A supplier of pneumatic components needs a semi-rotary drive: an air-driven unit that swings a keyed shaft to and fro through half a turn. Its customers build assembly and packaging machines. They use it to turn parts over, work flaps and swing small grippers.

Fitters set both ends of the swing on the machine, with hexagon keys, and must read the angle on the drive itself. The load has to stop softly at both ends. The drive runs indoors on filtered, unoiled air of up to 8 bar, and nobody greases it later. Customers throttle the exhaust for heavy loads.

The maker is a die-casting and machining shop that assembles by hand, with an arbor press at each bench. It cannot grind bores.

| Need | Target or limit |
|---|---|
| Volume | 10,000 a year |
| Works cost | 65 euros at most |
| Torque | 10 N m at 6 bar, 13 N m at 8 bar |
| Swing | any angle up to 184 degrees, both ends set without steps |
| Mean speed | 1,080 degrees a second, three cycles of half a turn a second |
| Load stopped at full speed | 15 kg cm² |
| Payload standing on the shaft | 7.5 kg |
| Shaft load | 200 N sideways at mid key, 75 N along the shaft |
| Size | 145 mm wide, 105 mm deep, 140 mm along the shaft |
| Mass | 1.6 kg at most |
| Shaft end | 16 mm, 40 mm long, 5 x 5 x 36 key to DIN 6885, M5 thread in its end |
| Machine frame | two M8 bolts parallel to the shaft, 80 mm apart, 34 mm behind its axis |
| Air | two G1/8 ports to ISO 228 |

# The design

## What the air and the load ask for

Ten newton metres at 6 bar must remain after seal friction. I allow an eighth for friction, so the air has to make about 11.5 N m. At 8 bar the housing must hold 0.8 MPa.

Stopping 15 kg cm² at 1,080 degrees a second (18.9 rad/s) means absorbing 0.5 x 0.0015 x 18.9² = 0.27 J at each end, with the air still pushing. A payload of 7.5 kg weighs 74 N, which is the axial load.

## One vane, and why not a rack

| Option | At the brief's limits | Verdict |
|---|---|---|
| Rack and pinion | With a 10 mm pinion radius, a 50 mm bore and 32 mm of stroke. It fits, but needs a toothed rack, a pinion and two pistons, and has tooth play | loses on cost |
| Two vanes, two barriers | Twice the torque, but each vane has less than 180 degrees of room | cannot swing 184 |
| One vane, one barrier | Direct drive, one moving piece in the chamber | chosen |

Torque is pressure times (R² - r²)/2 times height. A chamber radius of 41.5 mm, a hub radius of 13.5 and a height of 27 give 20,790 mm³. Rounded corners and draft take about 5%, which leaves some 19,700 mm³: 11.8 N m at 6 bar and 15.8 at 8.

A chamber of 35 mm radius would need 40 mm of height. That takes the drive from 124 to 137 mm long, almost the whole limit.

## A chamber that is never ground

The shop cannot grind bores, and machining the chamber costs money. So it stays as cast, with 2 degrees of draft, and the sealing is left to rubber. A double lip moulded onto the vane follows the draft of both shells with 0.3 mm of squeeze. A rubber frame round the fixed barrier closes the gap to the hub.

The vane is glass-filled nylon. At 8 bar its root carries 0.8 x 27 x 28²/2 = 8.5 N m. A plain plate would have to be thick, so the blade gets a gusset with flanges, an I beam about 18 mm deep at the hub. With a second moment of about 5,600 mm⁴ the stress there is 14 MPa. Further out I estimate 20 MPa, and 26 at the worst corner, still to be tested.

Air at 8 bar on about 3,700 mm² pushes the shells apart with 3 kN. Screws near the foot alone would leave the half round free to gape, so six M3 screws stand round the rim. Four M5 screws hold the straight side.

## Shaft and bearings

The bearing centres are 44 mm apart, and the 200 N act 28 mm beyond the front one. That puts 200 x 72/44 = 327 N on the front bearing. The air also pushes the rotor sideways: at mid stroke 0.8 MPa acts on a chord of 55 mm by 27, or 1.19 kN, of which the front takes 0.58. The sum is 0.9 kN, against a rating of 6.4 kN for the 20 x 37 x 9 bearing.

The rear bearing, 17 x 30 x 7, carries about 1.2 kN when a stop set to mid swing holds the drive at 8 bar. A blow of 1.5 kN there raises that to about 2.2 kN, close to its static rating of about 2.5 kN, so its life under blows must be worked out before release. From the sideways load, bending at the groove above the collar is 200 x 20.3/373 = 11 MPa.

The payload rests through the shaft's shoulder on the front inner ring. A shim and a circlip behind the rear bearing hold the shaft the other way.

## Stops outside the chamber

| Option | Result |
|---|---|
| Vane strikes the end wall | no adjustment, and the blow goes through the plastic |
| Stops clamped by friction | 8 N m on an M6 screw gives about 6.7 kN; two faces at 0.12 hold 1.6 kN, against a blow estimated at 1.5 kN |
| Stops clamped in teeth | chosen |

A disc on the shaft's rear end carries two dogs. Each stands in a serration of 2 degrees and is clamped from below through a slotted track. Each dog moves 92 degrees, so the swing runs from 0 to 184.

Teeth alone would leave steps. Each dog therefore meets a fine screw that moves 0.6 mm each way; at a radius of 25.5 mm that is 1.3 degrees, more than half a tooth.

At 13 N m the force on the stop is 13/0.0255 = 510 N. A polyurethane pad takes it on a face of 11.8 mm diameter, at 4.7 MPa. A pad 4.5 mm thick would take an estimated 0.3 J, no more than load and rotor bring at the mean speed. So it is 6 mm thick: at the same squeeze per millimetre that makes 0.3 x 6/4.5 = 0.40 J. That is the load's share; the air behind it adds up to 510 N x 3 mm = 1.5 J, and how warm the pad gets at three cycles a second has yet to be measured. At full swing the dogs stand 38 degrees from the key, which leaves room for this thickness and still gives 184 degrees. The disc sits on a tapered square, and its screw, at 6 N m, pulls out all play. At the nominal end of swing the vane is still more than 1 mm from the end wall, and could turn about 9 degrees further before it touches. The trim takes 1.3 of them, and a pad squeezed to half its thickness 6.7.

## Pieces and how they are made

At 10,000 a year and 65 euros, shaped pieces must come out of dies and presses nearly finished. Only the shaft is cut from bar.

| Piece | Material | Process and what it asks |
|---|---|---|
| Front and rear shell | zinc | die cast; draft, even walls, 0.5 mm stock on machined faces |
| Foot with stop block | aluminium A380 | die cast; ports, threads and lands machined |
| Shaft | steel C45 | turned, milled, ground, nickel plated |
| Vane, barrier, scale drum, end cap | PA6-GF30 | injection moulded; the vane's bore is broached |
| Vane, barrier and joint seals | rubber NBR | moulded; the vane's directly onto it |
| Cam disc, stop dogs, stop cams | sintered steel | pressed to shape; disc and dogs hardened |
| Fine screws | bolt steel 23MnB4 | cold headed, thread rolled, hardened |
| Cushion pads | TPU | injection moulded |
| Lift springs | stainless steel 304 | coiled |

Mass decides the foot. In aluminium I estimate it at 0.13 kg; in zinc it would gain about 0.19 kg and could push the drive over 1.6 kg.

Bearings, O-rings, key, circlip, shim, washer, dowels, lock screws and all other screws are bought.

## Air in, nothing electric

Each G1/8 port in the foot leads through a 4 mm passage to one side of the barrier. Half a turn takes 19,700 x 3.14 = 62 cm³. In a sixth of a second that is 0.37 litres a second at working pressure, or 30 m/s in the passage. There are no cables.

## Assembly at the bench, setting on the machine

1. Press the front bearing onto the shaft, then the front shell with its seal onto the bearing.
2. Grease the chamber, press on the vane and drop in the barrier.
3. Slide on the rear shell with its bearing and seals. Tighten ten screws, then fit shim and circlip.
4. Push on the foot, with its fine and lock screws already in it, and screw it down. It goes on after the shells are closed, because its lip wraps both.
5. Build the stop unit separately, draw it onto the tapered square, and press in the key.

Each bearing ring is backed directly while it is seated, and the shaft itself is held while vane and key are pressed in, so no force passes through the balls.

To set an end, the fitter vents the drive and slackens a clamp screw through a window in the end cap. A spring lifts the dog out of its teeth. He turns the shaft to the new tick, and slides cam and dog along until the pad meets its fine screw. After clamping, he turns the shaft to mid stroke, where a hatch in the drum uncovers both fine screws. A 4 mm key frees the hollow lock screw, and a 3 mm key through it trims the end. Ticks every 2 degrees show the angle.

To change the vane with its seal, stop unit, foot, circlip, shim and rear shell come off.

## Check against the brief

The drive can't be released until the speed at the stop has been measured, the cast foot has passed its fatigue test and the serration's stress under repeated blows has been worked out; all three stand under the weak spots. The rear bearing's life under blows, the shells' strength at 8 bar and the warmth of the pads must be settled before release too.

| Target | Verdict |
|---|---|
| 10 and 13 N m | to be tested; 10.3 and 13.8 if friction takes an eighth |
| Air of up to 8 bar | not shown: ten screws share the 3 kN, but the stress in the shells, 4 mm thick at the chamber's floor, must be worked out and a closed housing pressure tested |
| Swing up to 184 degrees, no steps | met: each end can be set anywhere from full swing to mid swing, 92 degrees; trim of 1.3 against half a tooth of 1 |
| 1,080 degrees a second | to be tested with real valves and hoses |
| 15 kg cm² at full speed | may be missed, and to be tested; 0.27 J from the load, or 0.31 with the rotor itself, against an estimated 0.40 J per pad. The shaft starts from rest, so it is likely to reach the stop above its mean speed; the pad covers 13% more, as 0.31 x 1.13² = 0.40 |
| 7.5 kg, 200 N, 75 N | to be tested; the front bearing has ample margin, the rear one also takes the stop blows |
| 145 x 105 x 140 mm | met: 130 x 92.5 x 124 |
| 1.6 kg | to be weighed; 1.3 kg budgeted, but the pieces may add up to 1.45 |
| Shaft end, bolts, ports | met: 16 mm, 40.3 mm long, 5 x 5 x 36 key, M5 in the end; two 8.5 mm holes for M8, 80 mm apart and 34 mm behind the axis; two G1/8 threads |
| Greased for life | to be tested |
| 65 euros | not costed; cast chamber, pressed stop parts and moulded scale serve it |

Weak spots, none of which I accept:
- The pad's reserve ends at 13% above the mean speed, by an estimate, and the speed at the stop may exceed that. It must be measured with the full 15 kg cm². If it is higher, the need is missed, and the pads must become thicker still. The dogs must then rest further from the stop block, or the swing falls short of 184 degrees. Each further millimetre of pad also takes 1.1 degrees of the vane's way to the end wall, of which only about 1 is left. Heavy loads must be throttled: a compact 7.5 kg of 110 kg cm² to about 420 degrees a second.
- With 5 mm between the foot's pocket and the room for the keys, the root of the stop block would see an estimated 120 MPa in the worst blow, which is high for cast aluminium under repeated load. So it is 8.5 mm thick there. If it breaks, the load can swing on by over 92 degrees past its set end, until the vane strikes the end wall, and can hit someone. The stress that remains is not worked out, and a thick root can hide pores, so the cast foot must pass a fatigue test at the worst blow. The thicker root costs about 2 g, and leaves 0.5 mm above the lock screws.
- The serration's teeth see an estimated 400 to 500 MPa, hence the hardening. It gives the sintered steel a tensile strength of at least 830 MPa, but under repeated load such steel bears less than half of that. How much of the stress alternates must be worked out; if it is too much, the dogs need a longer foot with more teeth.

design.py (build123d, millimetres) builds the pieces and their assembly, and ends with product, the parts list, where each made piece names the folder of its shop programs. Part 1 of 2:

FILE: design.py
"""Pneumatic semi-rotary vane drive, size 32: 184 degrees, 10 N m at 6 bar, keyed shaft, elastic end stops."""

import functools
import math

from build123d import *


# Swivel axis
SWING = 184
KEY_ANGLE = 270 - SWING / 2  # key and vane at the first end stop; at mid stroke they point away from the foot

# Shells; heights count from their joint face
JOINT_Z = 56.5
BODY_R = 49.5
BODY_BACK = 28  # the straight side, inside the foot
FRONT_H, FRONT_BAND, FRONT_FLAT_R = 15, 6.6, 34  # height, upright rim, and where the dome starts to fall towards it
REAR_BAND = 9.6
REAR_H, REAR_FLAT_R, REAR_BOSS_D, REAR_ROOT_R = 20.5, 31.5, 36, 1.5
EAR_X, EAR_Y, EAR_SLANT = 61.5, 2.3, 24
EAR_DROP, EAR_EDGE_R, EAR_CORNER_R = 0.4, 1.3, 2
LEDGE_W, LEDGE_H = 0.5, 3  # along the outer side of each rear ear
FRONT_BOSS_D, FRONT_ROOT_R = 42, 0.8
DRAFT_OUT, DRAFT_IN, DRAFT_PIN = 1.2, 2, 2
STOCK = 0.5  # on the machined faces of the castings
LEAD_IN, SMALL_LEAD_IN = 0.4, 0.3
PRESS = 0.02  # interference of dowels and key; all of them are shut in as well
INDEX_W, INDEX_R = 1.2, 41.5  # the rib under the crown that the scale is read against

# Working chamber: 730 mm2 of vane at a radius of 27 mm, 11.8 N m at 6 bar and 15.8 at 8 bar; the greased seals take an eighth
CHAMBER_R, CHAMBER_CORNER_R = 41.5, 7
FRONT_DEPTH, REAR_DEPTH = 10.5, 16.5  # they leave a roof of 4.5 and a floor of 4
CHAMBER_H, CHAMBER_MID = (FRONT_DEPTH + REAR_DEPTH) / 2, (FRONT_DEPTH - REAR_DEPTH) / 2  # half its height, and its middle
CHAMBER_END, END_WALL_R = 12, 2  # end walls and their fillet
HUB_ROOM_R = 14.2
POCKET_MOUTH, POCKET_BACK, POCKET_Y = 4.3, 5.8, 23  # dovetail for the barrier, half widths
GROOVE_OFFSET, GROOVE_W, GROOVE_H, GROOVE_BEND_R = 1.5, 1.5, 1.2, 2  # joint seal
PORT_X, PORT_DROP, PASSAGE_D, PASSAGE_CORE_D = 13.5, 9, 4, 3.7
CORE_R, CORE_FLOOR_R = 1.5, 0.5  # pockets cored from the joint face to keep the walls even: x0, x1, y0, y1, depth
FRONT_POCKETS = [(9, 16.8, 15.8, 25.5, 12.3), (24, 31.3, 15.3, 25.5, 12.3), (39.7, 44, 15.5, 25.5, 9.2), (42, 47.5, 15.5, 25.5, 6.5),
                 (44.2, 59, 17.2, 25.5, 3.8), (45.5, 58.8, 13.5, 22, 3.7), (44.6, 47.8, -5, 11.5, 6)]
REAR_POCKETS = [(9.3, 16.8, 15.8, 25.5, 4.8), (24, 29.5, 15.5, 25.5, 8), (41, 50.8, 15.3, 20, 7), (44, 50.8, 13.4, 19, 6.9),
                (44.6, 47.8, -5, 11, 10.5)]
UNDER_POCKETS = [(8.5, 21.5, 17, 25.5, 7), (36, 53, 15.5, 25, 10.5)]  # cored from the rear shell's underside
RIM_POCKET_L, RIM_POCKET_W = 14, 3.2  # between the rim screws
FRONT_RIM_POCKET, REAR_RIM_POCKET = 6, 10  # their depths

# Screws and pins of the housing
M5, M5_PITCH, M5_CORE, M5_CLEAR, M5_HEAD_ROOM = 5, 0.8, 4.2, 5.5, 9.5
M5_CAST_CORE, M5_BUTTON_H = 3.7, 2.75
M3, M3_PITCH, M3_CORE, M3_CLOSE, M3_CLEAR, M3_HEAD_ROOM = 3, 0.5, 2.5, 3.2, 3.4, 6.2
DRILL_POINT = 140
RIM_SCREWS, RIM_SCREW_R, RIM_SCREW_GRIP, RIM_SCREW_L = 6, 46.2, 10, 16  # keep the half round shut against 3 kN of air
RIM_THREAD, RIM_DRILL, RIM_CORE_DEPTH = 6.8, 7.6, 5
BAR_SCREW_AT, BAR_SCREW_GRIP, BAR_SCREW_L = (35.5, 20.5), 7, 16
BAR_THREAD, BAR_DRILL = 10.5, 12
EAR_SCREW_AT, EAR_SCREW_L = (55, 7.5), 12
SPIGOT_D, SPIGOT_H, SPIGOT_ROOM_D, SPIGOT_GAP = 8.5, 6.4, 9, 0.1  # lengthens the thread in the thin front ear
EAR_THREAD, EAR_DRILL = 10.4, 11.6
OUTER_SCREW_AT, INNER_SCREW_AT = (55, 4.6), (26, 13)  # the foot's screws, in the ears and beside the ports: x, and drop from the joint face
FOOT_SCREW_GRIP, FOOT_SCREW_L, FOOT_THREAD, FOOT_DRILL = 7, 16, 10.5, 12
DOWEL_AT, DOWEL_D, DOWEL_L, DOWEL_HOLE, DOWEL_CORE = (20.5, 20.5), 4, 10, 5.5, 10.5
FOOT_DOWEL_AT = (47.5, OUTER_SCREW_AT[1])  # these locate the foot and take the stop blows in shear

# Foot; heights count from the joint face
FOOT_X, FOOT_FRONT, FOOT_BACK, FOOT_H = 65, 20.5, 43, 16.8
FOOT_END_UP, FOOT_END_DOWN, FOOT_UP_R, FOOT_DOWN_R = 6.2, 10.5, 15, 6  # upright ends, then 45 degree shoulders
SOCKET_GAP, SOCKET_DRAFT = 0.8, 3.5
SOCKET_OPEN = 52  # the lip ends under each ear; the underside is flush with the rear shell
FRONT_SHELL_GAP = 0.3  # only the rear shell's milled side bears on the foot
LAND_H, LAND_X, LAND_TOP, LAND_BOTTOM, EAR_LAND_W = 0.3, 31, 1, 19.5, 8  # milled lands in the socket's floor
BOSS_RELIEF_R = 22.2
MOUNT_X, MOUNT_Y, MOUNT_D = 40, 34, 8.5  # for M8 bolts
MOUNT_CORE_D = 6.8
FOOT_WALL, FOOT_DRAFT, FOOT_POCKET_R = 2.5, 2.7, 2
FOOT_CORE_AT, FOOT_CORE_D = (50.5, -14.6), 7
FLARE_W, FLARE_H = 2.6, 4.5  # the pocket between the ports widens under them
ROOT_WALL = 5  # the floor of that pocket, from which the stop block hangs
PORT_D, PORT_PITCH, PORT_CORE = 9.728, 0.907, 8.8  # G1/8 to ISO 228
PORT_THREAD, PORT_DRILL, PORT_BOSS_R, PORT_CAST_D = 8.5, 10.5, 7.5, 8
PORT_RING_BORE, RING_CORD, PORT_SEAT_D, PORT_SEAT_H = 5, 1.5, 8.2, 1.15

# Bearings, both sealed: bore, outside, width, outside of the inner ring, inside of the outer ring
FRONT_BEARING = (20, 37, 9, 25, 34)
REAR_BEARING = (17, 30, 7, 21.2, 26.4)
BEARING_RECESS, BEARING_SEAL_T = 0.3, 1
SEAT_FIT, RING_RELIEF = 0.01, 0.3  # both seats are K7, and their shoulders clear the inner rings
SHIM_D, SHIM_T = 24, 1  # picked for 0.1 of end float
FRONT_SHOULDER, REAR_SHOULDER = 15, 21  # of the seats, from the joint face
GLAND_W, GLAND_DEPTH, GLAND_GAP = 2, 1.34, 0.2  # rotary glands: each O-ring stands unstretched in its shell, squeezed by a tenth
CLIP_T, CLIP_GROOVE_D, CLIP_GROOVE_W = 1, 16.2, 1.1  # DIN 471
CLIP_LUG, CLIP_BACK, CLIP_HOLE, CLIP_LUG_W, CLIP_GAP = 3.8, 2.3, 1.7, 3.4, 3.3

# Shaft; heights count from the floor
SHAFT_D, SHAFT_TIP, SHAFT_CHAMFER = 16, 124, 0.6
OUTPUT_D = SHAFT_D - 0.02  # as ground; g7 once it is plated
COLLAR_D, COLLAR_TOP, COLLAR_T, NECK_D = 27, 83.7, 1.4, 24
CENTRE_D, CENTRE_THREAD, CENTRE_DRILL = 8.1, 12.5, 17  # centre hole DIN 332-D M5
KEY_W, KEY_L, KEY_Z, KEYWAY_DEPTH = 5, 36, 104, 3  # DIN 6885 A
HEX_AF, HEX_D, HEX_LEAD, HUB_GAP = 17.4, 19.4, 1.8, 0.3  # the vane is pressed onto it; a seventh flat clocks it to the key
SQUARE_AF, SQUARE_TAPER, SQUARE_TOP, SHAFT_END = 13, 10, 22, 14  # 6 N m on the disc screw draws the disc onto this taper without play
SQUARE_D, CORNER_TAPER, CORNER_PLAY, SQUARE_RUN_OUT = 16, 12, 0.15, 3  # its corners are turned to a cone and stand clear
MASTER_FLAT, MASTER_ANGLE = 5.7, 45  # one corner is milled off, so that the disc seats one way only
M6, M6_PITCH, M6_CORE, M6_CLEAR, M6_BUTTON_H = 6, 1, 5, 6.6, 3.3
END_THREAD, END_DRILL, DISC_SCREW_L = 10.5, 13, 12
WASHER = (6.4, 17, 3)  # DIN 6340: bore, outside, thickness
FRONT_SEAT_Z = JOINT_Z + FRONT_SHOULDER
NECK_Z = FRONT_SEAT_Z + FRONT_BEARING[2]
REAR_SEAT_Z = JOINT_Z - REAR_SHOULDER
REAR_BEARING_Z = REAR_SEAT_Z - REAR_BEARING[2]
CLIP_TOP = REAR_BEARING_Z - SHIM_T
HEX_BOTTOM, HEX_TOP = JOINT_Z - REAR_DEPTH + HUB_GAP, JOINT_Z + FRONT_DEPTH - HUB_GAP
FRONT_JOURNAL_D, REAR_JOURNAL_D = FRONT_BEARING[0], REAR_BEARING[0] - 0.02  # once plated, k5 to press and g6 to slide
SEAL_LAND_D, SEAL_LAND_TOP = FRONT_BEARING[0] - 0.1, FRONT_SEAT_Z - RING_RELIEF  # the front bearing passes it freely
RELIEF_W, RELIEF_DEPTH = 1.5, 0.2  # run-out for the grinding wheel on both sides of the collar
SHAFT_GROOVES = [(CLIP_GROOVE_D, CLIP_TOP - CLIP_GROOVE_W, CLIP_GROOVE_W),  # diameter, lower flank, width
                 (FRONT_BEARING[0] - 2 * RELIEF_DEPTH, NECK_Z - RELIEF_W, RELIEF_W), (SHAFT_D - 2 * RELIEF_DEPTH, COLLAR_TOP, RELIEF_W)]

# Vane, barrier and their seals, which are greased for life
MOULD_DRAFT = 0.6
HUB_R, HUB_RING_H, HUB_RING_R = 13.5, 1.5, 11.6
HUB_LIP_W = 0.5  # the vane seal runs on round both ends of the hub, so that no air passes there
HEX_GRIP = 0.08  # interference of the hub's broached bore
WEB_T, WEB_GAP, BLADE_R = 4.4, 2.6, 41.1
TONGUE_T, TONGUE_H = 1.4, 0.7
GUSSET_ROOT, GUSSET_TIP, GUSSET_T = (8, 10), (36.5, 4.7), 3
WEB_FILLET, FLANGE_FILLET = 2, 0.8
FLANGE_T, FLANGE_H, FLANGE_END = 2.6, 10, 31  # flanges on both edges of the gusset make it an I beam
SQUEEZE, LIP_SQUEEZE = 0.3, 0.3  # of the seals that stand still, and of the vane's lips
LIP_BASE, LIP_ROOT, LIP_SPREAD, LIP_T, LIP_VALLEY = 2, 0.6, 2.6, 0.7, 0.6  # 70 Shore A; too short and stout for the air to fold them over
BARRIER_PLAY, BARRIER_HUB_R, BARRIER_GROOVE_W, BARRIER_GROOVE_H = 0.1, 13.8, 2.9, 1.7
BARRIER_FLUTE_AT, BARRIER_FLUTE_R = (5.2, 18), 1.7
BARRIER_SEAL_W, BARRIER_LIP, JOINT_SEAL_W = 2, 0.55, 1
DAM_D, DAM_ROOT_R = 1.6, 0.5  # beads on the joint seal shut its groove, so that no air runs along it from chamber to chamber
HUB_SQUEEZE, RING_SQUEEZE = 0.35, 0.1  # the barrier's seal presses the hub, and only wipes the rubber at its ends

# Stop unit; heights count from the floor
CAP_R, CAP_H, CAP_NOTCH_H, CAP_LUGS, CAP_LUG_ANGLE = 40, 8.6, 1.5, 12, 10.5
CAP_WALL, CAP_RIM, CAP_RIB, CAP_RIB_ANGLE = 2.5, 3.2, 1.8, 22
CAP_WELL_R, CAP_LEDGE_R, CAP_HOLE_R, CAP_SCREW_R = 19.8, 21.3, 8.8, 14.6  # a slackened cam slides on ledge and rim
WINDOW_W, WINDOW_OVERRUN = 6, 10  # a hexagon key reaches the clamp screws through two windows
CAM_SET, CAM_TRAVEL = 38, SWING / 2  # each cam's angle from the key at full swing, and how far it can be moved
CAM_Z, CAM_PLATE_T, CAM_H, CAM_FACE_R, CAM_FACE_W, CAM_RAMP, CAM_WALL = 9, 4, 12.8, 48.5, 16.6, 6.9, 2.7
CAM_CORNER_R, CAM_EDGE, CAM_GAP = 1.5, 0.3, 0.2
CAM_ROOT, CAM_LUG_H = 20.2, 1.3
DISC_R, DISC_T, DISC_HUB_D = 39, 4, 25
SLOT_R, SLOT_W, SLOT_PLAY, SLOT_OVERRUN = 27, 9.2, 0.2, 18.5  # cam and dog are clamped to the disc through these
LUG_FROM, LUG_TO, LUG_DRAFT = 10.5, 17.5, 6  # two lugs on the cam and two on the dog guide them in the slot; degrees
DOG_R0, DOG_R1, DOG_T, DOG_H, DOG_LUG_H = 19.4, 36.5, 10, 17.4, 2.6
DOG_FOOT_ANGLE, DOG_FOOT_T, DOG_GAP = 19, 3.6, 0.1  # it stands on its teeth, on a foot that is too long to tip
DOG_THREAD, DOG_DRILL, CLAMP_SCREW_L, SLACK = 9.5, 11, 16, 1.25
SPRING_D, SPRING_WIRE, SPRING_COILS, SPRING_FREE = 8, 0.6, 2, 8  # lifts the slackened dog out of the serration with 4 N
TOOTH_STEP, TOOTH_H, DOG_TEETH = 2, 0.7, 17  # pointed 90 degree face serration on both sides of the slot, one tooth to a tick
STOP_R, STOP_Z = 25.5, 28
FINE_D, FINE_PITCH, FINE_CORE, FINE_NECK, FINE_MOUTH = 8, 1, 7, 7.35, 9.4  # M8 x 1
FINE_L, FINE_HEAD, FINE_GAP, FINE_TRIM = 5.8, 2, 0.8, 0.6  # the trim is 1.3 degrees each way, more than half a tooth
FINE_KEY, FINE_SOCKET, LOCK_KEY, LOCK_L = 3, 3, 4, 4  # its key passes through the hollow screw that locks it
PAD_D, PAD_T, PAD_HOLE_D, PAD_STEM_L, PAD_RIB_D, PAD_GRIP = 13, 6, 4, 9.5, 0.9, 0.4
BLOCK_INSIDE, BLOCK_T, BLOCK_R, BLOCK_BOTTOM = 18, 8.4, 38, 21.3  # each face runs from inside the fine screw out to the drum
BLOCK_WEB, BLOCK_ROOT_R, BLOCK_CORNER_R = 3.5, 2, 2  # a web over the lock screws braces the block against the foot
DRUM_R, DRUM_WALL, DRUM_PLAY = 41, 2, 0.1
DRUM_CHAMFER = 0.6  # inside its rim; it clears the root of the stop block
DRUM_TOP, DRUM_FLOOR, DRUM_GAP, DRUM_OVERRUN, DRUM_SCREW_R, SMALL_SCREW_L = 35.2, 2.4, 0.4, 20.5, 15.8, 6
HATCH_W, HATCH_H = 24, 7  # across from the key; at mid stroke, which every swing takes in, both fine screws lie behind it
TICK_STEP, TICK_END, TICK_W, TICK_DEPTH, TICK_LONG_Z, TICK_SHORT_Z = 2, 94, 0.5, 0.3, 28.5, 31.2
DISC_Z = CAM_Z + CAM_PLATE_T
DRUM_Z = DISC_Z + DISC_T
DOG_Z = DRUM_Z + DOG_GAP
BLOCK_FACE = DOG_T / 2 + PAD_T + FINE_HEAD + FINE_GAP  # from the resting dog's middle
STRIKE_ANGLE = KEY_ANGLE - CAM_SET  # where the resting dog stands

UP = (Align.CENTER, Align.CENTER, Align.MIN)


def tan(degrees):
    return math.tan(math.radians(degrees))


def polar(r, degrees):
    return r * math.cos(math.radians(degrees)), r * math.sin(math.radians(degrees))


def both_sides(x, *rest):
    return [(x, *rest), (-x, *rest)]


def turned(*points):
    """A solid of revolution about z from (radius, height) corners."""
    with BuildPart() as solid:
        with BuildSketch(Plane.XZ):
            Polygon(*points, align=None)
        revolve(axis=Axis.Z)
    return solid.part


def drafted(d, z0, z1, draft=DRAFT_PIN):
    """A core pin or boss, d across at z0, that narrows towards z1."""
    return turned((0, z0), (d / 2, z0), (d / 2 - abs(z1 - z0) * tan(draft), z1), (0, z1))


def core_pin(d, z0, z1, draft=DRAFT_PIN):
    """A blind cored hole, rounded at its floor."""
    with BuildPart() as pin:
        add(drafted(d, z0, z1, draft))
        fillet(pin.edges().filter_by(GeomType.CIRCLE).sort_by(SortBy.RADIUS)[0], CORE_FLOOR_R)
    return pin.part


def drilled(d, depth, thread=None, thread_depth=0, point=DRILL_POINT, lead=SMALL_LEAD_IN):
    """A blind hole from z = 0 upward, with a lead-in, and its thread at the major diameter."""
    r = (thread or d) / 2
    mouth = [(r + lead, 0), (r, lead)] if lead else [(r, 0)]
    step = [(r, thread_depth), (d / 2, thread_depth)] if thread else []
    return turned((0, 0), *mouth, *step, (d / 2, depth), (0, depth + d / 2 * tan(90 - point / 2)))


def sector(r0, r1, start, end):
    with BuildSketch() as sketch:
        with BuildLine():
            CenterArc((0, 0), r0, start, end - start)
            CenterArc((0, 0), r1, start, end - start)
            Line(polar(r0, start), polar(r1, start))
            Line(polar(r0, end), polar(r1, end))
        make_face()
    return sketch.sketch


# ---------------------------------------------------------------- shells, both drawn dome up


def shell_section(high, band, flat_r, stock=0):
    """Half the cross section of a shell."""
    crease = (BODY_R - band * tan(DRAFT_OUT), band)
    with BuildSketch() as section:
        with BuildLine():
            Polyline((flat_r, high), (0, high), (0, -stock), (BODY_R + stock * tan(DRAFT_OUT), -stock), crease)
            TangentArc((flat_r, high), crease, tangent=(1, 0))
        make_face()
    return section.sketch


def shell_skin(high, band, flat_r, boss_d, root_r, boss_top):
    """Half-round dome, straight side, two ears and the bearing boss."""
    section = Plane.XZ * shell_section(high, band, flat_r, STOCK)
    long = BODY_BACK + 3
    with BuildPart() as ears:
        with BuildSketch(Plane.XY.offset(-STOCK)) as plan:
            root = (flat_r, EAR_Y - (EAR_X - flat_r) * tan(EAR_SLANT))
            Polygon((-EAR_X, long), (-EAR_X, EAR_Y), (-root[0], root[1]), root, (EAR_X, EAR_Y), (EAR_X, long), align=None)
            fillet(plan.vertices().group_by(Axis.Y)[1], EAR_CORNER_R)
        extrude(amount=band - EAR_DROP + STOCK, taper=DRAFT_OUT)
        fillet(ears.edges().group_by(Axis.Z)[-1].sort_by(Axis.Y)[:-1], EAR_EDGE_R)
    with BuildPart() as skin:
        revolve(section, Axis((0, 0, 0), (0, 0, -1)), 180)
        extrude(section, long, dir=(0, 1, 0))
        extrude(mirror(section, Plane.YZ, mode=Mode.PRIVATE), long, dir=(0, 1, 0))
        add(ears.part)
        add(drafted(boss_d, high, boss_top, DRAFT_OUT))
        rounds = skin.edges().filter_by(GeomType.CIRCLE).filter_by(lambda e: abs(2 * e.radius - boss_d) < 1)
        fillet(rounds.filter_by_position(Axis.Z, high - 0.1, high + 0.1), root_r)
        fillet(skin.edges().group_by(Axis.Z)[-1], LEAD_IN)
    return skin.part


def barrier_pocket():
    with BuildSketch() as plan:
        Polygon((-POCKET_MOUTH, CHAMBER_END - 2), (POCKET_MOUTH, CHAMBER_END - 2), (POCKET_BACK, POCKET_Y), (-POCKET_BACK, POCKET_Y), align=None)
        fillet(plan.vertices().group_by(Axis.Y)[-1], 1.5)
    return plan.sketch


@functools.cache
def chamber(depth):
    """The room that the vane sweeps in one shell, with the pocket for the barrier."""
    with BuildPart() as ends:
        with BuildSketch():
            with Locations((0, CHAMBER_END)):
                Rectangle(3 * CHAMBER_R, 2 * CHAMBER_R, align=(Align.CENTER, Align.MAX))
        extrude(amount=depth + 1, taper=DRAFT_IN)
    with BuildPart() as room:
        with BuildSketch(Plane.XZ) as section:
            Polygon((0, 0), (CHAMBER_R, 0), (CHAMBER_R - depth * tan(DRAFT_IN), depth), (0, depth), align=None)
            fillet(section.vertices().group_by(Axis.Y)[-1].sort_by(Axis.X)[-1], CHAMBER_CORNER_R)
        revolve(axis=Axis.Z)
        add(ends.part, mode=Mode.INTERSECT)
        fillet(room.faces().sort_by(Axis.Y)[-1].edges().filter_by(lambda e: e.center().Z > 0.1), END_WALL_R)
        extrude(barrier_pocket(), depth, dir=(0, 0, 1), taper=DRAFT_IN)
        add(drafted(2 * HUB_ROOM_R, 0, depth, DRAFT_IN))
        extrude(room.faces().sort_by(Axis.Z)[0], STOCK)
    return room.part


def joint_seal_line():
    """The area inside the middle line of the joint seal."""
    with BuildSketch() as plan:
        Circle(CHAMBER_R + GROOVE_OFFSET)
        with Locations((0, CHAMBER_END + GROOVE_OFFSET)):
            Rectangle(3 * CHAMBER_R, CHAMBER_R, align=(Align.CENTER, Align.MIN), mode=Mode.SUBTRACT)
        Rectangle(2 * (POCKET_BACK + GROOVE_OFFSET), POCKET_Y + GROOVE_OFFSET, align=(Align.CENTER, Align.MIN))
        fillet(plan.vertices().filter_by_position(Axis.Y, CHAMBER_END, BODY_BACK), GROOVE_BEND_R)
    return plan.sketch


def joint_seal_band(width):
    line = joint_seal_line()
    with BuildSketch() as band:
        offset(line, width / 2)
        add(offset(line, -width / 2, mode=Mode.PRIVATE), mode=Mode.SUBTRACT)
    return band.sketch


def pocket_core(long, wide, deep):
    with BuildPart() as core:
        for z in (0, deep):
            with BuildSketch(Plane.XY.offset(z)):
                lean = z * tan(DRAFT_IN)
                RectangleRounded(long - 2 * lean, wide - 2 * lean, CORE_R - lean)
        loft(ruled=True)
        fillet(core.edges().group_by(Axis.Z)[-1], CORE_FLOOR_R)
    return core.part


def rim_angles(between=False):
    """Where the rim screws stand on the half round, or the pockets between them."""
    step = 180 / RIM_SCREWS
    return [180 + step * (k + 1 if between else k + 0.5) for k in range(RIM_SCREWS - between)]


def rim_screw_places():
    return [polar(RIM_SCREW_R, angle) for angle in rim_angles()]


def shell_casting(skin, depth, bearing, shoulder, pockets, rim_pocket):
    """What both castings share: chamber, cored bearing seat, lightening pockets and dowel leads."""
    bore, seat_d, seat_h, *_ = bearing
    with BuildPart() as casting:
        add(skin)
        add(chamber(depth), mode=Mode.SUBTRACT)
        add(drafted(seat_d - STOCK, shoulder + seat_h, shoulder + STOCK), mode=Mode.SUBTRACT)
        add(drafted(bore - STOCK, shoulder + STOCK, depth, 2 * DRAFT_PIN), mode=Mode.SUBTRACT)
        for x0, x1, y0, y1, deep in pockets:
            with Locations(both_sides((x0 + x1) / 2, (y0 + y1) / 2, -STOCK)):
                add(pocket_core(x1 - x0, y1 - y0, deep + STOCK), mode=Mode.SUBTRACT)
        with Locations([Location((*polar(RIM_SCREW_R, angle), -STOCK), angle) for angle in rim_angles(between=True)]):
            add(pocket_core(RIM_POCKET_W, RIM_POCKET_L, rim_pocket + STOCK), mode=Mode.SUBTRACT)
        with Locations(both_sides(*DOWEL_AT)):
            add(core_pin(DOWEL_D - 0.6, -STOCK, DOWEL_CORE), mode=Mode.SUBTRACT)
    return casting.part


def gland_middle(depth, shoulder):
    return (depth + shoulder - RING_RELIEF) / 2


def relief_d(bearing):
    """The shoulder is relieved to half way between the bearing's rings."""
    return (bearing[3] + bearing[4]) / 2


def bearing_bore(depth, bearing, shoulder, shaft_d):
    """Bearing seat with its lead-in, and the bore round the shaft with the groove for its O-ring."""
    top, seat, relief = shoulder + bearing[2], (bearing[1] - SEAT_FIT) / 2, relief_d(bearing) / 2
    bore, gland, z = shaft_d / 2 + GLAND_GAP, shaft_d / 2 + GLAND_DEPTH, gland_middle(depth, shoulder)
    return turned((0, depth), (bore + SMALL_LEAD_IN, depth), (bore, depth + SMALL_LEAD_IN), (bore, z - GLAND_W / 2), (gland, z - GLAND_W / 2),
                  (gland, z + GLAND_W / 2), (bore, z + GLAND_W / 2), (bore, shoulder - RING_RELIEF), (relief, shoulder - RING_RELIEF),
                  (relief, shoulder), (seat, shoulder), (seat, top - LEAD_IN), (seat + LEAD_IN, top), (0, top))


@functools.cache
def front_casting():
    skin = shell_skin(FRONT_H, FRONT_BAND, FRONT_FLAT_R, FRONT_BOSS_D, FRONT_ROOT_R, FRONT_SHOULDER + FRONT_BEARING[2])
    with BuildPart() as casting:
        add(shell_casting(skin, FRONT_DEPTH, FRONT_BEARING, FRONT_SHOULDER, FRONT_POCKETS, FRONT_RIM_POCKET))
        split(bisect_by=Plane((0, BODY_BACK - FRONT_SHELL_GAP, 0), z_dir=(0, -1, -tan(DRAFT_OUT))))
        with Locations(both_sides(*EAR_SCREW_AT)):
            add(drafted(SPIGOT_D + 2 * STOCK, -STOCK, -SPIGOT_H - STOCK))
            add(core_pin(M5_CAST_CORE, -SPIGOT_H - STOCK, EAR_THREAD - SPIGOT_H), mode=Mode.SUBTRACT)
        with Locations(both_sides(*BAR_SCREW_AT)):
            add(core_pin(M5_CAST_CORE, -STOCK, BAR_DRILL - STOCK), mode=Mode.SUBTRACT)
        with Locations(rim_screw_places()):
            add(core_pin(M3_CORE - 0.3, -STOCK, RIM_CORE_DEPTH), mode=Mode.SUBTRACT)
    return casting.part


def make_front_shell():
    with BuildPart() as shell:
        add(front_casting())
        with BuildSketch():  # joint face, milled round the two spigots
            Rectangle(3 * EAR_X, 3 * EAR_X)
            with Locations(both_sides(*EAR_SCREW_AT)):
                Circle(SPIGOT_D / 2, mode=Mode.SUBTRACT)
        extrude(amount=-2 * SPIGOT_H, mode=Mode.SUBTRACT)
        split(bisect_by=Plane.XY.offset(-SPIGOT_H))
        chamfer([face.outer_wire().edge() for face in shell.faces().group_by(Axis.Z)[0]], LEAD_IN)
        add(bearing_bore(FRONT_DEPTH, FRONT_BEARING, FRONT_SHOULDER, SEAL_LAND_D), mode=Mode.SUBTRACT)
        with Locations(both_sides(*EAR_SCREW_AT, -SPIGOT_H)):
            add(drilled(M5_CORE, EAR_DRILL, M5, EAR_THREAD, point=180), mode=Mode.SUBTRACT)
        with Locations(both_sides(*BAR_SCREW_AT)):
            add(drilled(M5_CORE, BAR_DRILL, M5, BAR_THREAD), mode=Mode.SUBTRACT)
        with Locations(rim_screw_places()):
            add(drilled(M3_CORE, RIM_DRILL, M3, RIM_THREAD), mode=Mode.SUBTRACT)
        with Locations(both_sides(*DOWEL_AT)):
            add(drilled(DOWEL_D + PRESS, DOWEL_HOLE, lead=LEAD_IN), mode=Mode.SUBTRACT)
    return shell.part


def from_back(x, z, y=BODY_BACK):
    """Places a hole that goes into the straight side."""
    return [Location(at, (90, 0, 0)) for at in both_sides(x, y, z)]


def foot_screw_places(way=1, y=BODY_BACK):
    return [at for x, drop in (OUTER_SCREW_AT, INNER_SCREW_AT) for at in from_back(x, way * drop, y)]


@functools.cache
def rear_casting():
    skin = shell_skin(REAR_H, REAR_BAND, REAR_FLAT_R, REAR_BOSS_D, REAR_ROOT_R, REAR_SHOULDER + REAR_BEARING[2])
    with BuildPart() as casting:
        add(shell_casting(skin, REAR_DEPTH, REAR_BEARING, REAR_SHOULDER, REAR_POCKETS, REAR_RIM_POCKET))
        split(bisect_by=Plane.XZ.offset(-BODY_BACK - STOCK))
        with BuildSketch(Plane.XY.offset(-STOCK)):
            with Locations(both_sides(EAR_X + LEDGE_W - 2, EAR_Y + 0.3)):
                RectangleRounded(4, FOOT_FRONT - EAR_Y - 1, 1.5, align=(Align.CENTER, Align.MIN))
        extrude(amount=LEDGE_H + STOCK, taper=DRAFT_OUT)
        for x0, x1, y0, y1, deep in UNDER_POCKETS:
            with Locations([Location(at, (180, 0, 0)) for at in both_sides((x0 + x1) / 2, (y0 + y1) / 2, REAR_H)]):
                add(pocket_core(x1 - x0, y1 - y0, deep), mode=Mode.SUBTRACT)
        with Locations(both_sides(*EAR_SCREW_AT)):
            add(core_pin(SPIGOT_ROOM_D - STOCK, -STOCK, SPIGOT_H - STOCK, 1.5 * DRAFT_PIN), mode=Mode.SUBTRACT)
        with Locations(both_sides(*BAR_SCREW_AT)):
            add(core_pin(M5_HEAD_ROOM + 2 * STOCK, REAR_H, BAR_SCREW_GRIP), mode=Mode.SUBTRACT)
            add(core_pin(M5_CLEAR - STOCK, -STOCK, BAR_SCREW_GRIP - 1.5), mode=Mode.SUBTRACT)
        with Locations(rim_screw_places()):
            add(core_pin(M3_CLOSE - 0.4, -STOCK, RIM_CORE_DEPTH + 1), mode=Mode.SUBTRACT)
        with BuildSketch(Plane.XY.offset(RIM_SCREW_GRIP)):  # seats for the heads, open outward
            with Locations([Location(polar(RIM_SCREW_R + M3_HEAD_ROOM / 2, angle), angle) for angle in rim_angles()]):
                SlotCenterToCenter(M3_HEAD_ROOM, M3_HEAD_ROOM)
        extrude(amount=REAR_H - RIM_SCREW_GRIP, taper=-DRAFT_PIN, mode=Mode.SUBTRACT)
        with BuildSketch(Plane.XY.offset(REAR_H)):
            with Locations((0, -(REAR_FLAT_R + INDEX_R + 1) / 2)):
                SlotOverall(INDEX_R - REAR_FLAT_R - 1, INDEX_W, rotation=90)
        extrude(amount=-3.2, taper=-2 * DRAFT_PIN)
        with Locations(foot_screw_places()):
            add(core_pin(M5_CAST_CORE, -STOCK, FOOT_DRILL - STOCK), mode=Mode.SUBTRACT)
        with Locations(from_back(*FOOT_DOWEL_AT)):
            add(core_pin(DOWEL_D - 0.6, -STOCK, DOWEL_HOLE - STOCK), mode=Mode.SUBTRACT)
        with Locations(from_back(PORT_X, PORT_DROP)):
            add(drafted(PASSAGE_CORE_D, -STOCK, BODY_BACK - CHAMBER_END + 1, 1.5), mode=Mode.SUBTRACT)
    return casting.part


def make_rear_shell():
    with BuildPart() as shell:
        add(rear_casting())
        split(bisect_by=Plane.XY)
        split(bisect_by=Plane.XZ.offset(-BODY_BACK))
        add(bearing_bore(REAR_DEPTH, REAR_BEARING, REAR_SHOULDER, REAR_JOURNAL_D), mode=Mode.SUBTRACT)
        extrude(joint_seal_band(GROOVE_W), GROOVE_H, dir=(0, 0, 1), mode=Mode.SUBTRACT)
        with Locations(both_sides(*EAR_SCREW_AT)):
            add(drilled(SPIGOT_ROOM_D, SPIGOT_H + SPIGOT_GAP, point=180, lead=LEAD_IN), mode=Mode.SUBTRACT)
        with Locations(both_sides(*EAR_SCREW_AT) + both_sides(*BAR_SCREW_AT)):
            Cylinder(M5_CLEAR / 2, REAR_H, align=UP, mode=Mode.SUBTRACT)
        with Locations(rim_screw_places()):
            Cylinder(M3_CLOSE / 2, REAR_H, align=UP, mode=Mode.SUBTRACT)
        with Locations(both_sides(*DOWEL_AT)):
            add(drilled(DOWEL_D - PRESS, DOWEL_HOLE, lead=LEAD_IN), mode=Mode.SUBTRACT)
        with Locations(from_back(*FOOT_DOWEL_AT)):
            add(drilled(DOWEL_D - PRESS, DOWEL_HOLE, lead=LEAD_IN), mode=Mode.SUBTRACT)
        with Locations(foot_screw_places()):
            add(drilled(M5_CORE, FOOT_DRILL, M5, FOOT_THREAD), mode=Mode.SUBTRACT)
        with Locations(from_back(PORT_X, PORT_DROP)):  # air passages, one to each side of the barrier
            Cylinder(PASSAGE_D / 2, BODY_BACK - CHAMBER_END + 1, align=UP, mode=Mode.SUBTRACT)
    return shell.part


# ---------------------------------------------------------------- foot


def stop_point(r, along, side=-1):
    """A point r out on the resting dog's middle line, and along the fine screw from there."""
    (x, y), (dx, dy) = polar(r, STRIKE_ANGLE), polar(along, STRIKE_ANGLE - 90)
    return -side * (x + dx), y + dy


def block_face(side):
    """The face of the stop block behind one fine screw's head; its z points into the block."""
    dx, dy = stop_point(0, 1, side)
    return Plane((*stop_point(STOP_R, BLOCK_FACE, side), STOP_Z - JOINT_Z), x_dir=(0, 0, 1), z_dir=(dx, dy, 0))


@functools.cache
def socket():
    """The mouth of the foot, which takes both shells and their ears."""
    floor = BODY_BACK + LAND_H
    with BuildPart() as room:
        with BuildSketch(Plane.XZ.offset(-FOOT_FRONT)):
            add(socket_outline(SOCKET_GAP))
        with BuildSketch(Plane.XZ.offset(-floor)):
            add(socket_outline(SOCKET_GAP - (floor - FOOT_FRONT) * tan(SOCKET_DRAFT)))
        loft(ruled=True)
    return room.part


def socket_outline(gap):
    top, bottom, ear, crease, lip = FRONT_H + gap, -REAR_H - gap, EAR_X + gap, BODY_R + gap, SOCKET_OPEN + gap
    up, down = FRONT_BAND - EAR_DROP + gap, EAR_DROP - REAR_BAND - gap
    with BuildSketch() as outline:
        with BuildLine():
            for s in (1, -1):
                TangentArc((s * FRONT_FLAT_R, top), (s * (crease + 0.1), up), tangent=(s, 0))
                Polyline((s * (crease + 0.1), up), (s * ear, up), (s * ear, down), (s * lip, down), (s * lip, bottom))
            Line((-FRONT_FLAT_R, top), (FRONT_FLAT_R, top))
            Line((-lip, bottom), (lip, bottom))
        make_face()
    return outline.sketch


def stop_block():
    """The fixed stop, a webbed chevron that hangs from the foot into the drum"""
    lean = (JOINT_Z - REAR_H - STOP_Z) * tan(DRAFT_OUT)
    face, rear = BLOCK_FACE - lean, BLOCK_FACE + BLOCK_T + lean
    half = [stop_point(BLOCK_INSIDE, face), *[stop_point(math.sqrt(BLOCK_R**2 - along**2), along) for along in (face, rear)]]
    notch = stop_point(rear * tan(180 - STRIKE_ANGLE), rear)
    with BuildPart() as arms:
        with BuildSketch(Plane.XY.offset(-REAR_H)) as plan:
            Polygon(*[(-x, y) for x, y in half], *reversed(half), align=None)
            fillet(plan.vertices(), BLOCK_CORNER_R)
        extrude(amount=BLOCK_BOTTOM - JOINT_Z + REAR_H, taper=DRAFT_OUT)
        with BuildSketch(Plane.XY.offset(-REAR_H - BLOCK_WEB)) as vee:
            shift = BLOCK_WEB * tan(DRAFT_OUT)
            with Locations((0, -shift / math.sin(math.radians(STRIKE_ANGLE - 90)))):
                Polygon(notch, stop_point(BLOCK_R, rear, 1), stop_point(BLOCK_R, rear), align=None)
            fillet(vee.vertices().sort_by(Axis.Y)[0], 1.5)
        extrude(amount=-STOP_Z, taper=-DRAFT_OUT, mode=Mode.SUBTRACT)
    with BuildPart() as block:
        add(arms.part)
        with Locations((0, 0, -REAR_H)):
            Cylinder(DRUM_R, FOOT_WALL, align=UP)
        fillet(block.faces().filter_by(Plane.XY).sort_by(Axis.Z)[-2].inner_wires()[0].edges(), BLOCK_ROOT_R)
        split(bisect_by=Plane.XZ.offset(-FOOT_FRONT), keep=Keep.BOTTOM)
    return block.part


def lands():
    """What the rear shell bears on: one land round the ports and their screws, and one in each ear."""
    (screw, drop), dowel = OUTER_SCREW_AT, FOOT_DOWEL_AT[0]
    with BuildSketch(Plane.XZ.offset(-BODY_BACK)) as faces:
        with Locations((0, -LAND_TOP)):
            RectangleRounded(2 * LAND_X, LAND_BOTTOM - LAND_TOP, FOOT_POCKET_R, align=(Align.CENTER, Align.MAX))
        with Locations(both_sides((screw + dowel) / 2, -drop)):
            SlotCenterToCenter(screw - dowel, EAR_LAND_W)
    return faces.sketch


@functools.cache
def foot_casting():
    back = Plane.XZ.offset(-FOOT_BACK)
    deep = FOOT_BACK - BODY_BACK - FOOT_WALL
    roof, floor, column = FOOT_H - FOOT_WALL, ROOT_WALL - REAR_H, MOUNT_D / 2 + FOOT_WALL
    with BuildPart() as casting:
        with BuildSketch(back) as outline:
            up, down = FOOT_X - FOOT_END_UP * tan(2 * DRAFT_OUT), FOOT_X - FOOT_END_DOWN * tan(2 * DRAFT_OUT)
            half = [(down - REAR_H + FOOT_END_DOWN, -REAR_H), (down, -FOOT_END_DOWN), (FOOT_X, 0), (up, FOOT_END_UP),
                    (up - FOOT_H + FOOT_END_UP, FOOT_H)]
            Polygon(*half, *[(-x, z) for x, z in reversed(half)], align=None)
            fillet(outline.vertices().group_by(Axis.Y)[-1], FOOT_UP_R)
            fillet(outline.vertices().group_by(Axis.Y)[0], FOOT_DOWN_R)
        extrude(amount=FOOT_BACK - FOOT_FRONT)
        add(stop_block())
        add(socket(), mode=Mode.SUBTRACT)
        extrude(lands(), LAND_H, dir=(0, 1, 0))
        extrude(lands(), STOCK, dir=(0, -1, 0))
        Cylinder(BOSS_RELIEF_R, FOOT_H, align=UP, mode=Mode.SUBTRACT)  # the lip clears the bearing boss

        with BuildSketch(back) as middle:  # pockets in the port face, round the bosses of ports and screws
            x, z, side = PORT_X - PORT_BOSS_R, PORT_BOSS_R - PORT_DROP, MOUNT_X - column
            half = [(x + FLARE_W, floor), (x, floor + FLARE_H), (x, z), (PORT_X + PORT_BOSS_R / 4, z),
                    (side, M5_HEAD_ROOM / 2 - INNER_SCREW_AT[1] + 1), (side, roof)]
            Polygon(*half, *[(-x, z) for x, z in reversed(half)], align=None)
            fillet(middle.vertices().filter_by_position(Axis.Y, z - 0.1, z + 0.1), PORT_BOSS_R)
            fillet(middle.vertices().filter_by(lambda v: abs(v.X) > side - 0.1 or v.Y < floor + FLARE_H + 0.1), FOOT_POCKET_R)
        extrude(amount=deep, taper=FOOT_DRAFT, mode=Mode.SUBTRACT)
        with BuildSketch(back) as shoulder:
            low = M5_HEAD_ROOM / 2 + FOOT_WALL - OUTER_SCREW_AT[1]
            Polygon((MOUNT_X + column, low), (FOOT_X - 1, low), (FOOT_X - 1 - roof + low, roof - 0.5), (MOUNT_X + column, roof - 0.5), align=None)
            fillet(shoulder.vertices(), FOOT_POCKET_R)
        mirror(extrude(amount=deep, taper=FOOT_DRAFT, mode=Mode.SUBTRACT), Plane.YZ, mode=Mode.SUBTRACT)
        floors = casting.faces().filter_by(Plane.XZ).filter_by_position(Axis.Y, FOOT_BACK - deep - 0.1, FOOT_BACK - deep + 0.1)
        fillet([edge for face in floors for edge in face.edges()], CORE_FLOOR_R)
        with Locations(from_back(*FOOT_CORE_AT, FOOT_BACK)):
            add(core_pin(FOOT_CORE_D, 0, deep, FOOT_DRAFT), mode=Mode.SUBTRACT)

        with Locations(both_sides(MOUNT_X, MOUNT_Y)):
            waist = MOUNT_CORE_D / 2
            add(turned((0, -REAR_H), (waist + REAR_H * tan(DRAFT_PIN), -REAR_H), (waist, 0), (waist + FOOT_H * tan(DRAFT_PIN), FOOT_H), (0, FOOT_H)),
                mode=Mode.SUBTRACT)
        with Locations(from_back(PORT_X, -PORT_DROP, FOOT_BACK)):
            add(core_pin(PORT_CAST_D, 0, PORT_DRILL - STOCK, 1.5 * DRAFT_PIN), mode=Mode.SUBTRACT)
        with Locations(foot_screw_places(-1, FOOT_BACK)):
            add(core_pin(M5_HEAD_ROOM + 1, 0, FOOT_BACK - BODY_BACK - FOOT_SCREW_GRIP, 1.7 * DRAFT_PIN), mode=Mode.SUBTRACT)
    return casting.part


def make_foot():
    with BuildPart() as foot:
        add(foot_casting())
        extrude(lands(), STOCK, dir=(0, -1, 0), mode=Mode.SUBTRACT)
        with Locations(both_sides(MOUNT_X, MOUNT_Y)):
            Cylinder(MOUNT_D / 2, 2 * REAR_H, mode=Mode.SUBTRACT)
        with Locations(from_back(PORT_X, -PORT_DROP, FOOT_BACK)):
            add(drilled(PORT_CORE, PORT_DRILL, PORT_D, PORT_THREAD), mode=Mode.SUBTRACT)
            Cylinder(PASSAGE_D / 2, FOOT_BACK - BODY_BACK, align=UP, mode=Mode.SUBTRACT)
        with Locations(foot_screw_places(-1, FOOT_BACK)):
            Cylinder(M5_CLEAR / 2, FOOT_BACK - BODY_BACK, align=UP, mode=Mode.SUBTRACT)
        with Locations(from_back(PORT_X, -PORT_DROP)), Locations(Rot(180, 0, 0)):
            Cylinder(PORT_SEAT_D / 2, PORT_SEAT_H, align=UP, mode=Mode.SUBTRACT)
        with Locations(from_back(FOOT_DOWEL_AT[0], -FOOT_DOWEL_AT[1])), Locations(Rot(180, 0, 0)):
            add(drilled(DOWEL_D + PRESS, DOWEL_HOLE, lead=LEAD_IN), mode=Mode.SUBTRACT)
        with Locations([block_face(side).location for side in (-1, 1)]):  # a thread for each fine screw and its lock screw
            mouth, through = (FINE_MOUTH - FINE_D) / 2, BLOCK_T + 2 * FINE_PITCH
            add(turned((0, -mouth), (FINE_MOUTH / 2 + mouth, -mouth), (FINE_D / 2, mouth), (FINE_D / 2, through), (0, through)), mode=Mode.SUBTRACT)
    return foot.part


# ---------------------------------------------------------------- rotor, drawn with the key along +x


def corner_r(z):
    """Radius of the cone on the square's corners."""
    return SQUARE_D / 2 + (z - SQUARE_TOP) * tan(CORNER_TAPER)


def flat_at(z):
    """How far the square's flats lie from the axis."""
    return SQUARE_AF / 2 + (z - SQUARE_TOP) * tan(SQUARE_TAPER)


def shaft_outline():
    """(radius, height) from the rear end to the tip."""
    rear, land, front, end = REAR_JOURNAL_D / 2, SEAL_LAND_D / 2, FRONT_JOURNAL_D / 2, corner_r(SHAFT_END + LEAD_IN)
    cone_top = SQUARE_TOP + (rear - SQUARE_D / 2) / tan(CORNER_TAPER)
    return [(end - LEAD_IN, SHAFT_END), (end, SHAFT_END + LEAD_IN), (rear, cone_top), (rear, HEX_BOTTOM), (HEX_AF / 2 - 0.05, HEX_BOTTOM),
            (HEX_D / 2, HEX_BOTTOM + HEX_LEAD), (HEX_D / 2, HEX_TOP), (land, HEX_TOP + 2 * LEAD_IN), (land, SEAL_LAND_TOP),
            (front, SEAL_LAND_TOP), (front, NECK_Z), (NECK_D / 2, NECK_Z), (NECK_D / 2, COLLAR_TOP - COLLAR_T),
            (COLLAR_D / 2, COLLAR_TOP - COLLAR_T), (COLLAR_D / 2, COLLAR_TOP - 0.2), (COLLAR_D / 2 - 0.2, COLLAR_TOP),
            (OUTPUT_D / 2, COLLAR_TOP), (OUTPUT_D / 2, SHAFT_TIP - SHAFT_CHAMFER), (OUTPUT_D / 2 - SHAFT_CHAMFER, SHAFT_TIP)]


def hexagon(across):
    """The vane's seat, with a seventh flat across from the key."""
    with BuildSketch() as seat:
        RegularPolygon(across / 2, 6, major_radius=False)
        with Locations((-across / 2, 0)):
            Rectangle(across, across, align=(Align.MAX, Align.CENTER), mode=Mode.SUBTRACT)
    return seat.sketch


def master_corner(play, z0, z1):
    with BuildPart() as corner:
        with Locations(Location((*polar(MASTER_FLAT + play, MASTER_ANGLE), z0), MASTER_ANGLE)):
            Box(SQUARE_D, SQUARE_D, z1 - z0, align=(Align.MIN, Align.CENTER, Align.MIN))
    return corner.part


def make_shaft():
    with BuildPart() as flat:
        with BuildSketch(Plane.XZ) as cut:
            top = SQUARE_TOP + SQUARE_RUN_OUT + LEAD_IN / 2
            Polygon((flat_at(DISC_Z), DISC_Z), (COLLAR_D / 2, DISC_Z), (COLLAR_D / 2, top), (flat_at(top), top), align=None)
            fillet(cut.vertices().group_by(Axis.Y)[-1].sort_by(Axis.X)[0], SQUARE_RUN_OUT)
        extrude(amount=SQUARE_D / 2, both=True)
    with BuildPart() as shaft:
        add(turned((0, SHAFT_END), *shaft_outline(), (0, SHAFT_TIP)))
        with PolarLocations(0, 4):
            add(flat.part, mode=Mode.SUBTRACT)
        add(master_corner(0, SHAFT_END, SQUARE_TOP + 1), mode=Mode.SUBTRACT)
        with BuildSketch(Plane.XY.offset(HEX_BOTTOM)):
            Circle(COLLAR_D / 2)
            add(hexagon(HEX_AF), mode=Mode.SUBTRACT)
        extrude(amount=HEX_TOP - HEX_BOTTOM, mode=Mode.SUBTRACT)
        for d, z, wide in SHAFT_GROOVES:
            with BuildSketch(Plane.XY.offset(z)):
                Circle(COLLAR_D / 2)
                Circle(d / 2, mode=Mode.SUBTRACT)
            extrude(amount=wide, mode=Mode.SUBTRACT)
        with BuildSketch(Plane.YZ.offset(SHAFT_D / 2)):
            with Locations((0, KEY_Z)):
                SlotOverall(KEY_L, KEY_W - PRESS, rotation=90)
        extrude(amount=-KEYWAY_DEPTH, mode=Mode.SUBTRACT)
        with Locations(Location((0, 0, SHAFT_TIP), (180, 0, 0))):
            add(drilled(M5_CORE, CENTRE_DRILL, M5, CENTRE_THREAD, lead=0), mode=Mode.SUBTRACT)
            Cone(CENTRE_D / 2, 0, CENTRE_D / 2 / tan(30), align=UP, mode=Mode.SUBTRACT)
        with Locations((0, 0, SHAFT_END)):
            add(drilled(M6_CORE, END_DRILL, M6, END_THREAD, lead=0), mode=Mode.SUBTRACT)
            Cone(M6_CLEAR / 2, 0, M6_CLEAR / 2 / tan(30), align=UP, mode=Mode.SUBTRACT)
    return shaft.part


def hub_r(z):
    """The hub's radius, z from its middle."""
    return HUB_R - abs(z) * tan(MOULD_DRAFT)


def blade_outline(gap):
    """The chamber's section, gap smaller all round, from inside the hub outward."""
    with BuildSketch(Plane.XZ) as outline:
        with Locations((HUB_R - 2, 0)):
            Rectangle(BLADE_R - gap - HUB_R + 2, 2 * (CHAMBER_H - gap), align=(Align.MIN, Align.CENTER))
        fillet(outline.vertices().group_by(Axis.X)[-1], CHAMBER_CORNER_R - gap)
    return outline.sketch

def vane_beam():
    """The gusset, with a flange along each edge that rises towards the hub."""
    (x0, y0), (x1, y1) = GUSSET_ROOT, GUSSET_TIP
    with BuildPart() as flanges:
        with BuildSketch():
            Polygon((x0, y0), (x0, y0 - FLANGE_T), (x1, y1 - FLANGE_T), (x1, y1), align=None)
            mirror(about=Plane.XZ)
        extrude(amount=FLANGE_H, both=True, taper=2 * MOULD_DRAFT)
        with BuildSketch(Plane.XZ):
            Polygon((x0, FLANGE_H), (x0, -FLANGE_H), (FLANGE_END, -GUSSET_T / 2), (FLANGE_END, GUSSET_T / 2), align=None)
        extrude(amount=y0, both=True, mode=Mode.INTERSECT)
    with BuildPart() as beam:
        with BuildSketch():
            Polygon((x0, -y0), (x1, -y1), (x1, y1), (x0, y0), align=None)
        extrude(amount=GUSSET_T / 2, both=True, taper=2 * MOULD_DRAFT)
        add(flanges.part)
    return beam.part


@functools.cache
def vane_body():
    """Hub with a step at each end for the seal's rings, and the blade with its beam and the tongue that keys the seal."""
    with BuildPart() as blade:
        with BuildSketch():
            Rectangle(3 * CHAMBER_R, WEB_T)
        extrude(amount=CHAMBER_H, both=True, taper=MOULD_DRAFT)
        extrude(blade_outline(WEB_GAP), WEB_T, both=True, mode=Mode.INTERSECT)
    with BuildPart() as vane:
        step, end = CHAMBER_H - HUB_RING_H, CHAMBER_H - HUB_GAP
        half = [(hub_r(step), step), (HUB_RING_R, step), (HUB_RING_R, end), (0, end)]
        add(turned(*[(r, -z) for r, z in reversed(half)], (HUB_R, 0), *half))
        add(vane_beam())
        add(blade.part)
        for radius, y0, y1 in ((WEB_FILLET, 0, WEB_T), (FLANGE_FILLET, WEB_T, HUB_R)):
            roots = vane.edges().filter_by(lambda e: all(p.X > 0 and abs(math.hypot(p.X, p.Y) - hub_r(p.Z)) < 0.01 for p in (e @ 0, e @ 0.5, e @ 1)))
            fillet(roots.filter_by(lambda e: abs((e @ 0).Z - (e @ 1).Z) > GUSSET_T and y0 < abs(e.center().Y) < y1), radius)
        extrude(blade_outline(WEB_GAP - TONGUE_H), TONGUE_T / 2, both=True)
    return vane.part


def hub_bore(stock=0):
    with BuildSketch() as bore:
        add(hexagon(HEX_AF - HEX_GRIP - 2 * stock))
        Circle((HEX_D - HEX_GRIP) / 2 - stock, mode=Mode.INTERSECT)
    return bore.sketch


def make_vane():
    with BuildPart() as vane:
        add(vane_body())
        extrude(hub_bore(), CHAMBER_H, both=True, mode=Mode.SUBTRACT)
    return vane.part


def make_vane_seal():
    """Two lips moulded onto the blade's edge, of which the air presses one to the wall, and a ring on each end of the hub."""
    start, step, lip = HUB_R - 1, CHAMBER_H - HUB_RING_H, CHAMBER_H + LIP_SQUEEZE
    rim, end = hub_r(step), CHAMBER_H - HUB_GAP
    ring = turned((HUB_RING_R, step), (rim, step), (rim, lip), (rim - HUB_LIP_W, lip), (rim - HUB_LIP_W - lip + end, end), (HUB_RING_R, end))
    wall = math.sqrt(CHAMBER_R**2 - LIP_SPREAD**2)
    with BuildPart() as seal:
        with BuildLine(Plane.XZ) as edge:  # the lips follow the draft of both shells
            FilletPolyline((start, CHAMBER_H), (wall - FRONT_DEPTH * tan(DRAFT_IN), CHAMBER_H), (wall, -CHAMBER_MID),
                           (wall - REAR_DEPTH * tan(DRAFT_IN), -CHAMBER_H), (start, -CHAMBER_H), radius=CHAMBER_CORNER_R)
        with BuildSketch(Plane.YZ.offset(start)):
            half = [(LIP_BASE, -WEB_GAP - 0.8), (LIP_BASE, -LIP_VALLEY), (LIP_SPREAD, LIP_SQUEEZE),
                    (LIP_SPREAD - LIP_T, LIP_SQUEEZE), (LIP_ROOT, -LIP_VALLEY)]
            with Locations((0, CHAMBER_H)):
                Polygon(*half, *[(-y, z) for y, z in reversed(half)], align=None)
        sweep(path=edge.wire())
        add(vane_body(), mode=Mode.SUBTRACT)
        Cylinder(rim, 3 * CHAMBER_H, mode=Mode.SUBTRACT)
        add([ring, mirror(ring, Plane.XY, mode=Mode.PRIVATE)])
    return seal.part


def barrier_loop(inset, hub_side):
    """The opening between floor, roof and the pocket's back wall, inset all round; hub_side: its corners at the hub, from the top."""
    far, top, bottom = POCKET_Y - inset, FRONT_DEPTH - inset, inset - REAR_DEPTH
    with BuildSketch(Plane.YZ) as loop:
        Polygon((hub_side[-1][0], bottom), (far + bottom * tan(DRAFT_IN), bottom), (far, 0), (far - top * tan(DRAFT_IN), top),
                (hub_side[0][0], top), *hub_side[1:-1], align=None)
    return loop.sketch


def barrier_groove():
    return barrier_loop(BARRIER_GROOVE_H, [(HUB_R + BARRIER_GROOVE_H, 0)])


def make_barrier():
    top, bottom = FRONT_DEPTH - BARRIER_PLAY, BARRIER_PLAY - REAR_DEPTH

    def waisted(r, draft):
        return turned((0, bottom), (r - bottom * tan(draft), bottom), (r, 0), (r + top * tan(draft), top), (0, top))

    with BuildPart() as core:
        extrude(barrier_groove(), BARRIER_GROOVE_W, both=True)
    with BuildPart() as barrier:
        plan = offset(barrier_pocket(), -BARRIER_PLAY, mode=Mode.PRIVATE)
        extrude(plan, top, dir=(0, 0, 1), taper=DRAFT_IN)
        extrude(mirror(plan, Plane.XY, mode=Mode.PRIVATE), -bottom, dir=(0, 0, -1), taper=DRAFT_IN)
        add(waisted(BARRIER_HUB_R, MOULD_DRAFT), mode=Mode.SUBTRACT)
        with BuildSketch(Plane.XZ):
            narrow = BARRIER_GROOVE_W / 2 - 0.1
            half = [(narrow + abs(z) * tan(MOULD_DRAFT), z) for z in (bottom, 0, top)]
            Polygon(*half, *[(-x, z) for x, z in reversed(half)], align=None)
        extrude(amount=-BODY_BACK, mode=Mode.SUBTRACT)
        add(core.part)
        with Locations(both_sides(*BARRIER_FLUTE_AT)):  # flutes keep the cheeks thin
            add(waisted(BARRIER_FLUTE_R, DRAFT_IN), mode=Mode.SUBTRACT)
    return barrier.part


def make_barrier_seal():
    step = CHAMBER_H - HUB_RING_H
    half = [(hub_r(step) - RING_SQUEEZE, CHAMBER_H), (hub_r(step) - RING_SQUEEZE, step), (hub_r(step - 1) - HUB_SQUEEZE, step - 1)]
    edge = [*half, (HUB_R - HUB_SQUEEZE, 0), *[(r, -z) for r, z in reversed(half)]]
    with BuildPart() as seal:
        extrude(barrier_loop(-SQUEEZE, [(r, z + CHAMBER_MID) for r, z in edge]), BARRIER_SEAL_W / 2, both=True)
        chamfer(seal.edges().group_by(Axis.X)[0] + seal.edges().group_by(Axis.X)[-1], BARRIER_LIP)
        extrude(barrier_groove(), BARRIER_SEAL_W, both=True, mode=Mode.SUBTRACT)
    return seal.part


def dam_places():
    """Behind the barrier's seal, and beside each shell screw and rim screw, where the joint is tightest."""
    return [(0, POCKET_Y + GROOVE_OFFSET), *both_sides(BAR_SCREW_AT[0], CHAMBER_END + GROOVE_OFFSET),
            *[polar(CHAMBER_R + GROOVE_OFFSET, angle) for angle in rim_angles()]]


def make_joint_seal():
    with BuildPart() as seal:
        with BuildSketch() as plan:
            add(joint_seal_band(JOINT_SEAL_W))
            with Locations(dam_places()):
                Circle(DAM_D / 2)
            fillet(plan.vertices(Select.LAST), DAM_ROOT_R)
        extrude(amount=GROOVE_H + SQUEEZE, dir=(0, 0, 1))
    return seal.part


# ---------------------------------------------------------------- stop unit, drawn with the key along +x


def tooth(r0, r1, top):
    """One tooth of the face serration: a V that hangs under z = 0, as wide as its share of the circle."""
    with BuildPart() as ridge:
        for r in (r0, r1):
            with BuildSketch(Plane.YZ.offset(r)):
                half = r * tan(TOOTH_STEP / 2)
                Polygon((0, -TOOTH_H), (half, half - TOOTH_H), (half, top), (-half, top), (-half, half - TOOTH_H), align=None)
        loft(ruled=True)
    return ridge.part


def tracks(r0, r1, overrun, corner_r):
    """Two arcs, one along the travel of each cam."""
    with BuildSketch() as arcs:
        add(sector(r0, r1, CAM_SET - overrun, CAM_SET + CAM_TRAVEL + overrun))
        fillet(arcs.vertices(), corner_r)
        mirror(about=Plane.XZ)
    return arcs.sketch


def disc_slots():
    return tracks(SLOT_R - SLOT_W / 2, SLOT_R + SLOT_W / 2, SLOT_OVERRUN, 1)


def disc_seat():
    """The tapered square hole, which bears on the shaft's four flats only."""
    high = SQUARE_TOP - DISC_Z
    with BuildPart() as hole:
        with BuildSketch(Plane.XY.offset(high)):
            Rectangle(SQUARE_AF, SQUARE_AF)
        extrude(amount=-high, taper=SQUARE_TAPER)
        add(drafted(SQUARE_D + 2 * CORNER_PLAY, high, 0, CORNER_TAPER), mode=Mode.INTERSECT)
        add(master_corner(CORNER_PLAY, 0, high), mode=Mode.SUBTRACT)
    return hole.part


def drum_screw_places():
    return [polar(DRUM_SCREW_R, 120 * k) for k in range(3)]


def cap_screw_places():
    return [(0, CAP_SCREW_R), (0, -CAP_SCREW_R)]
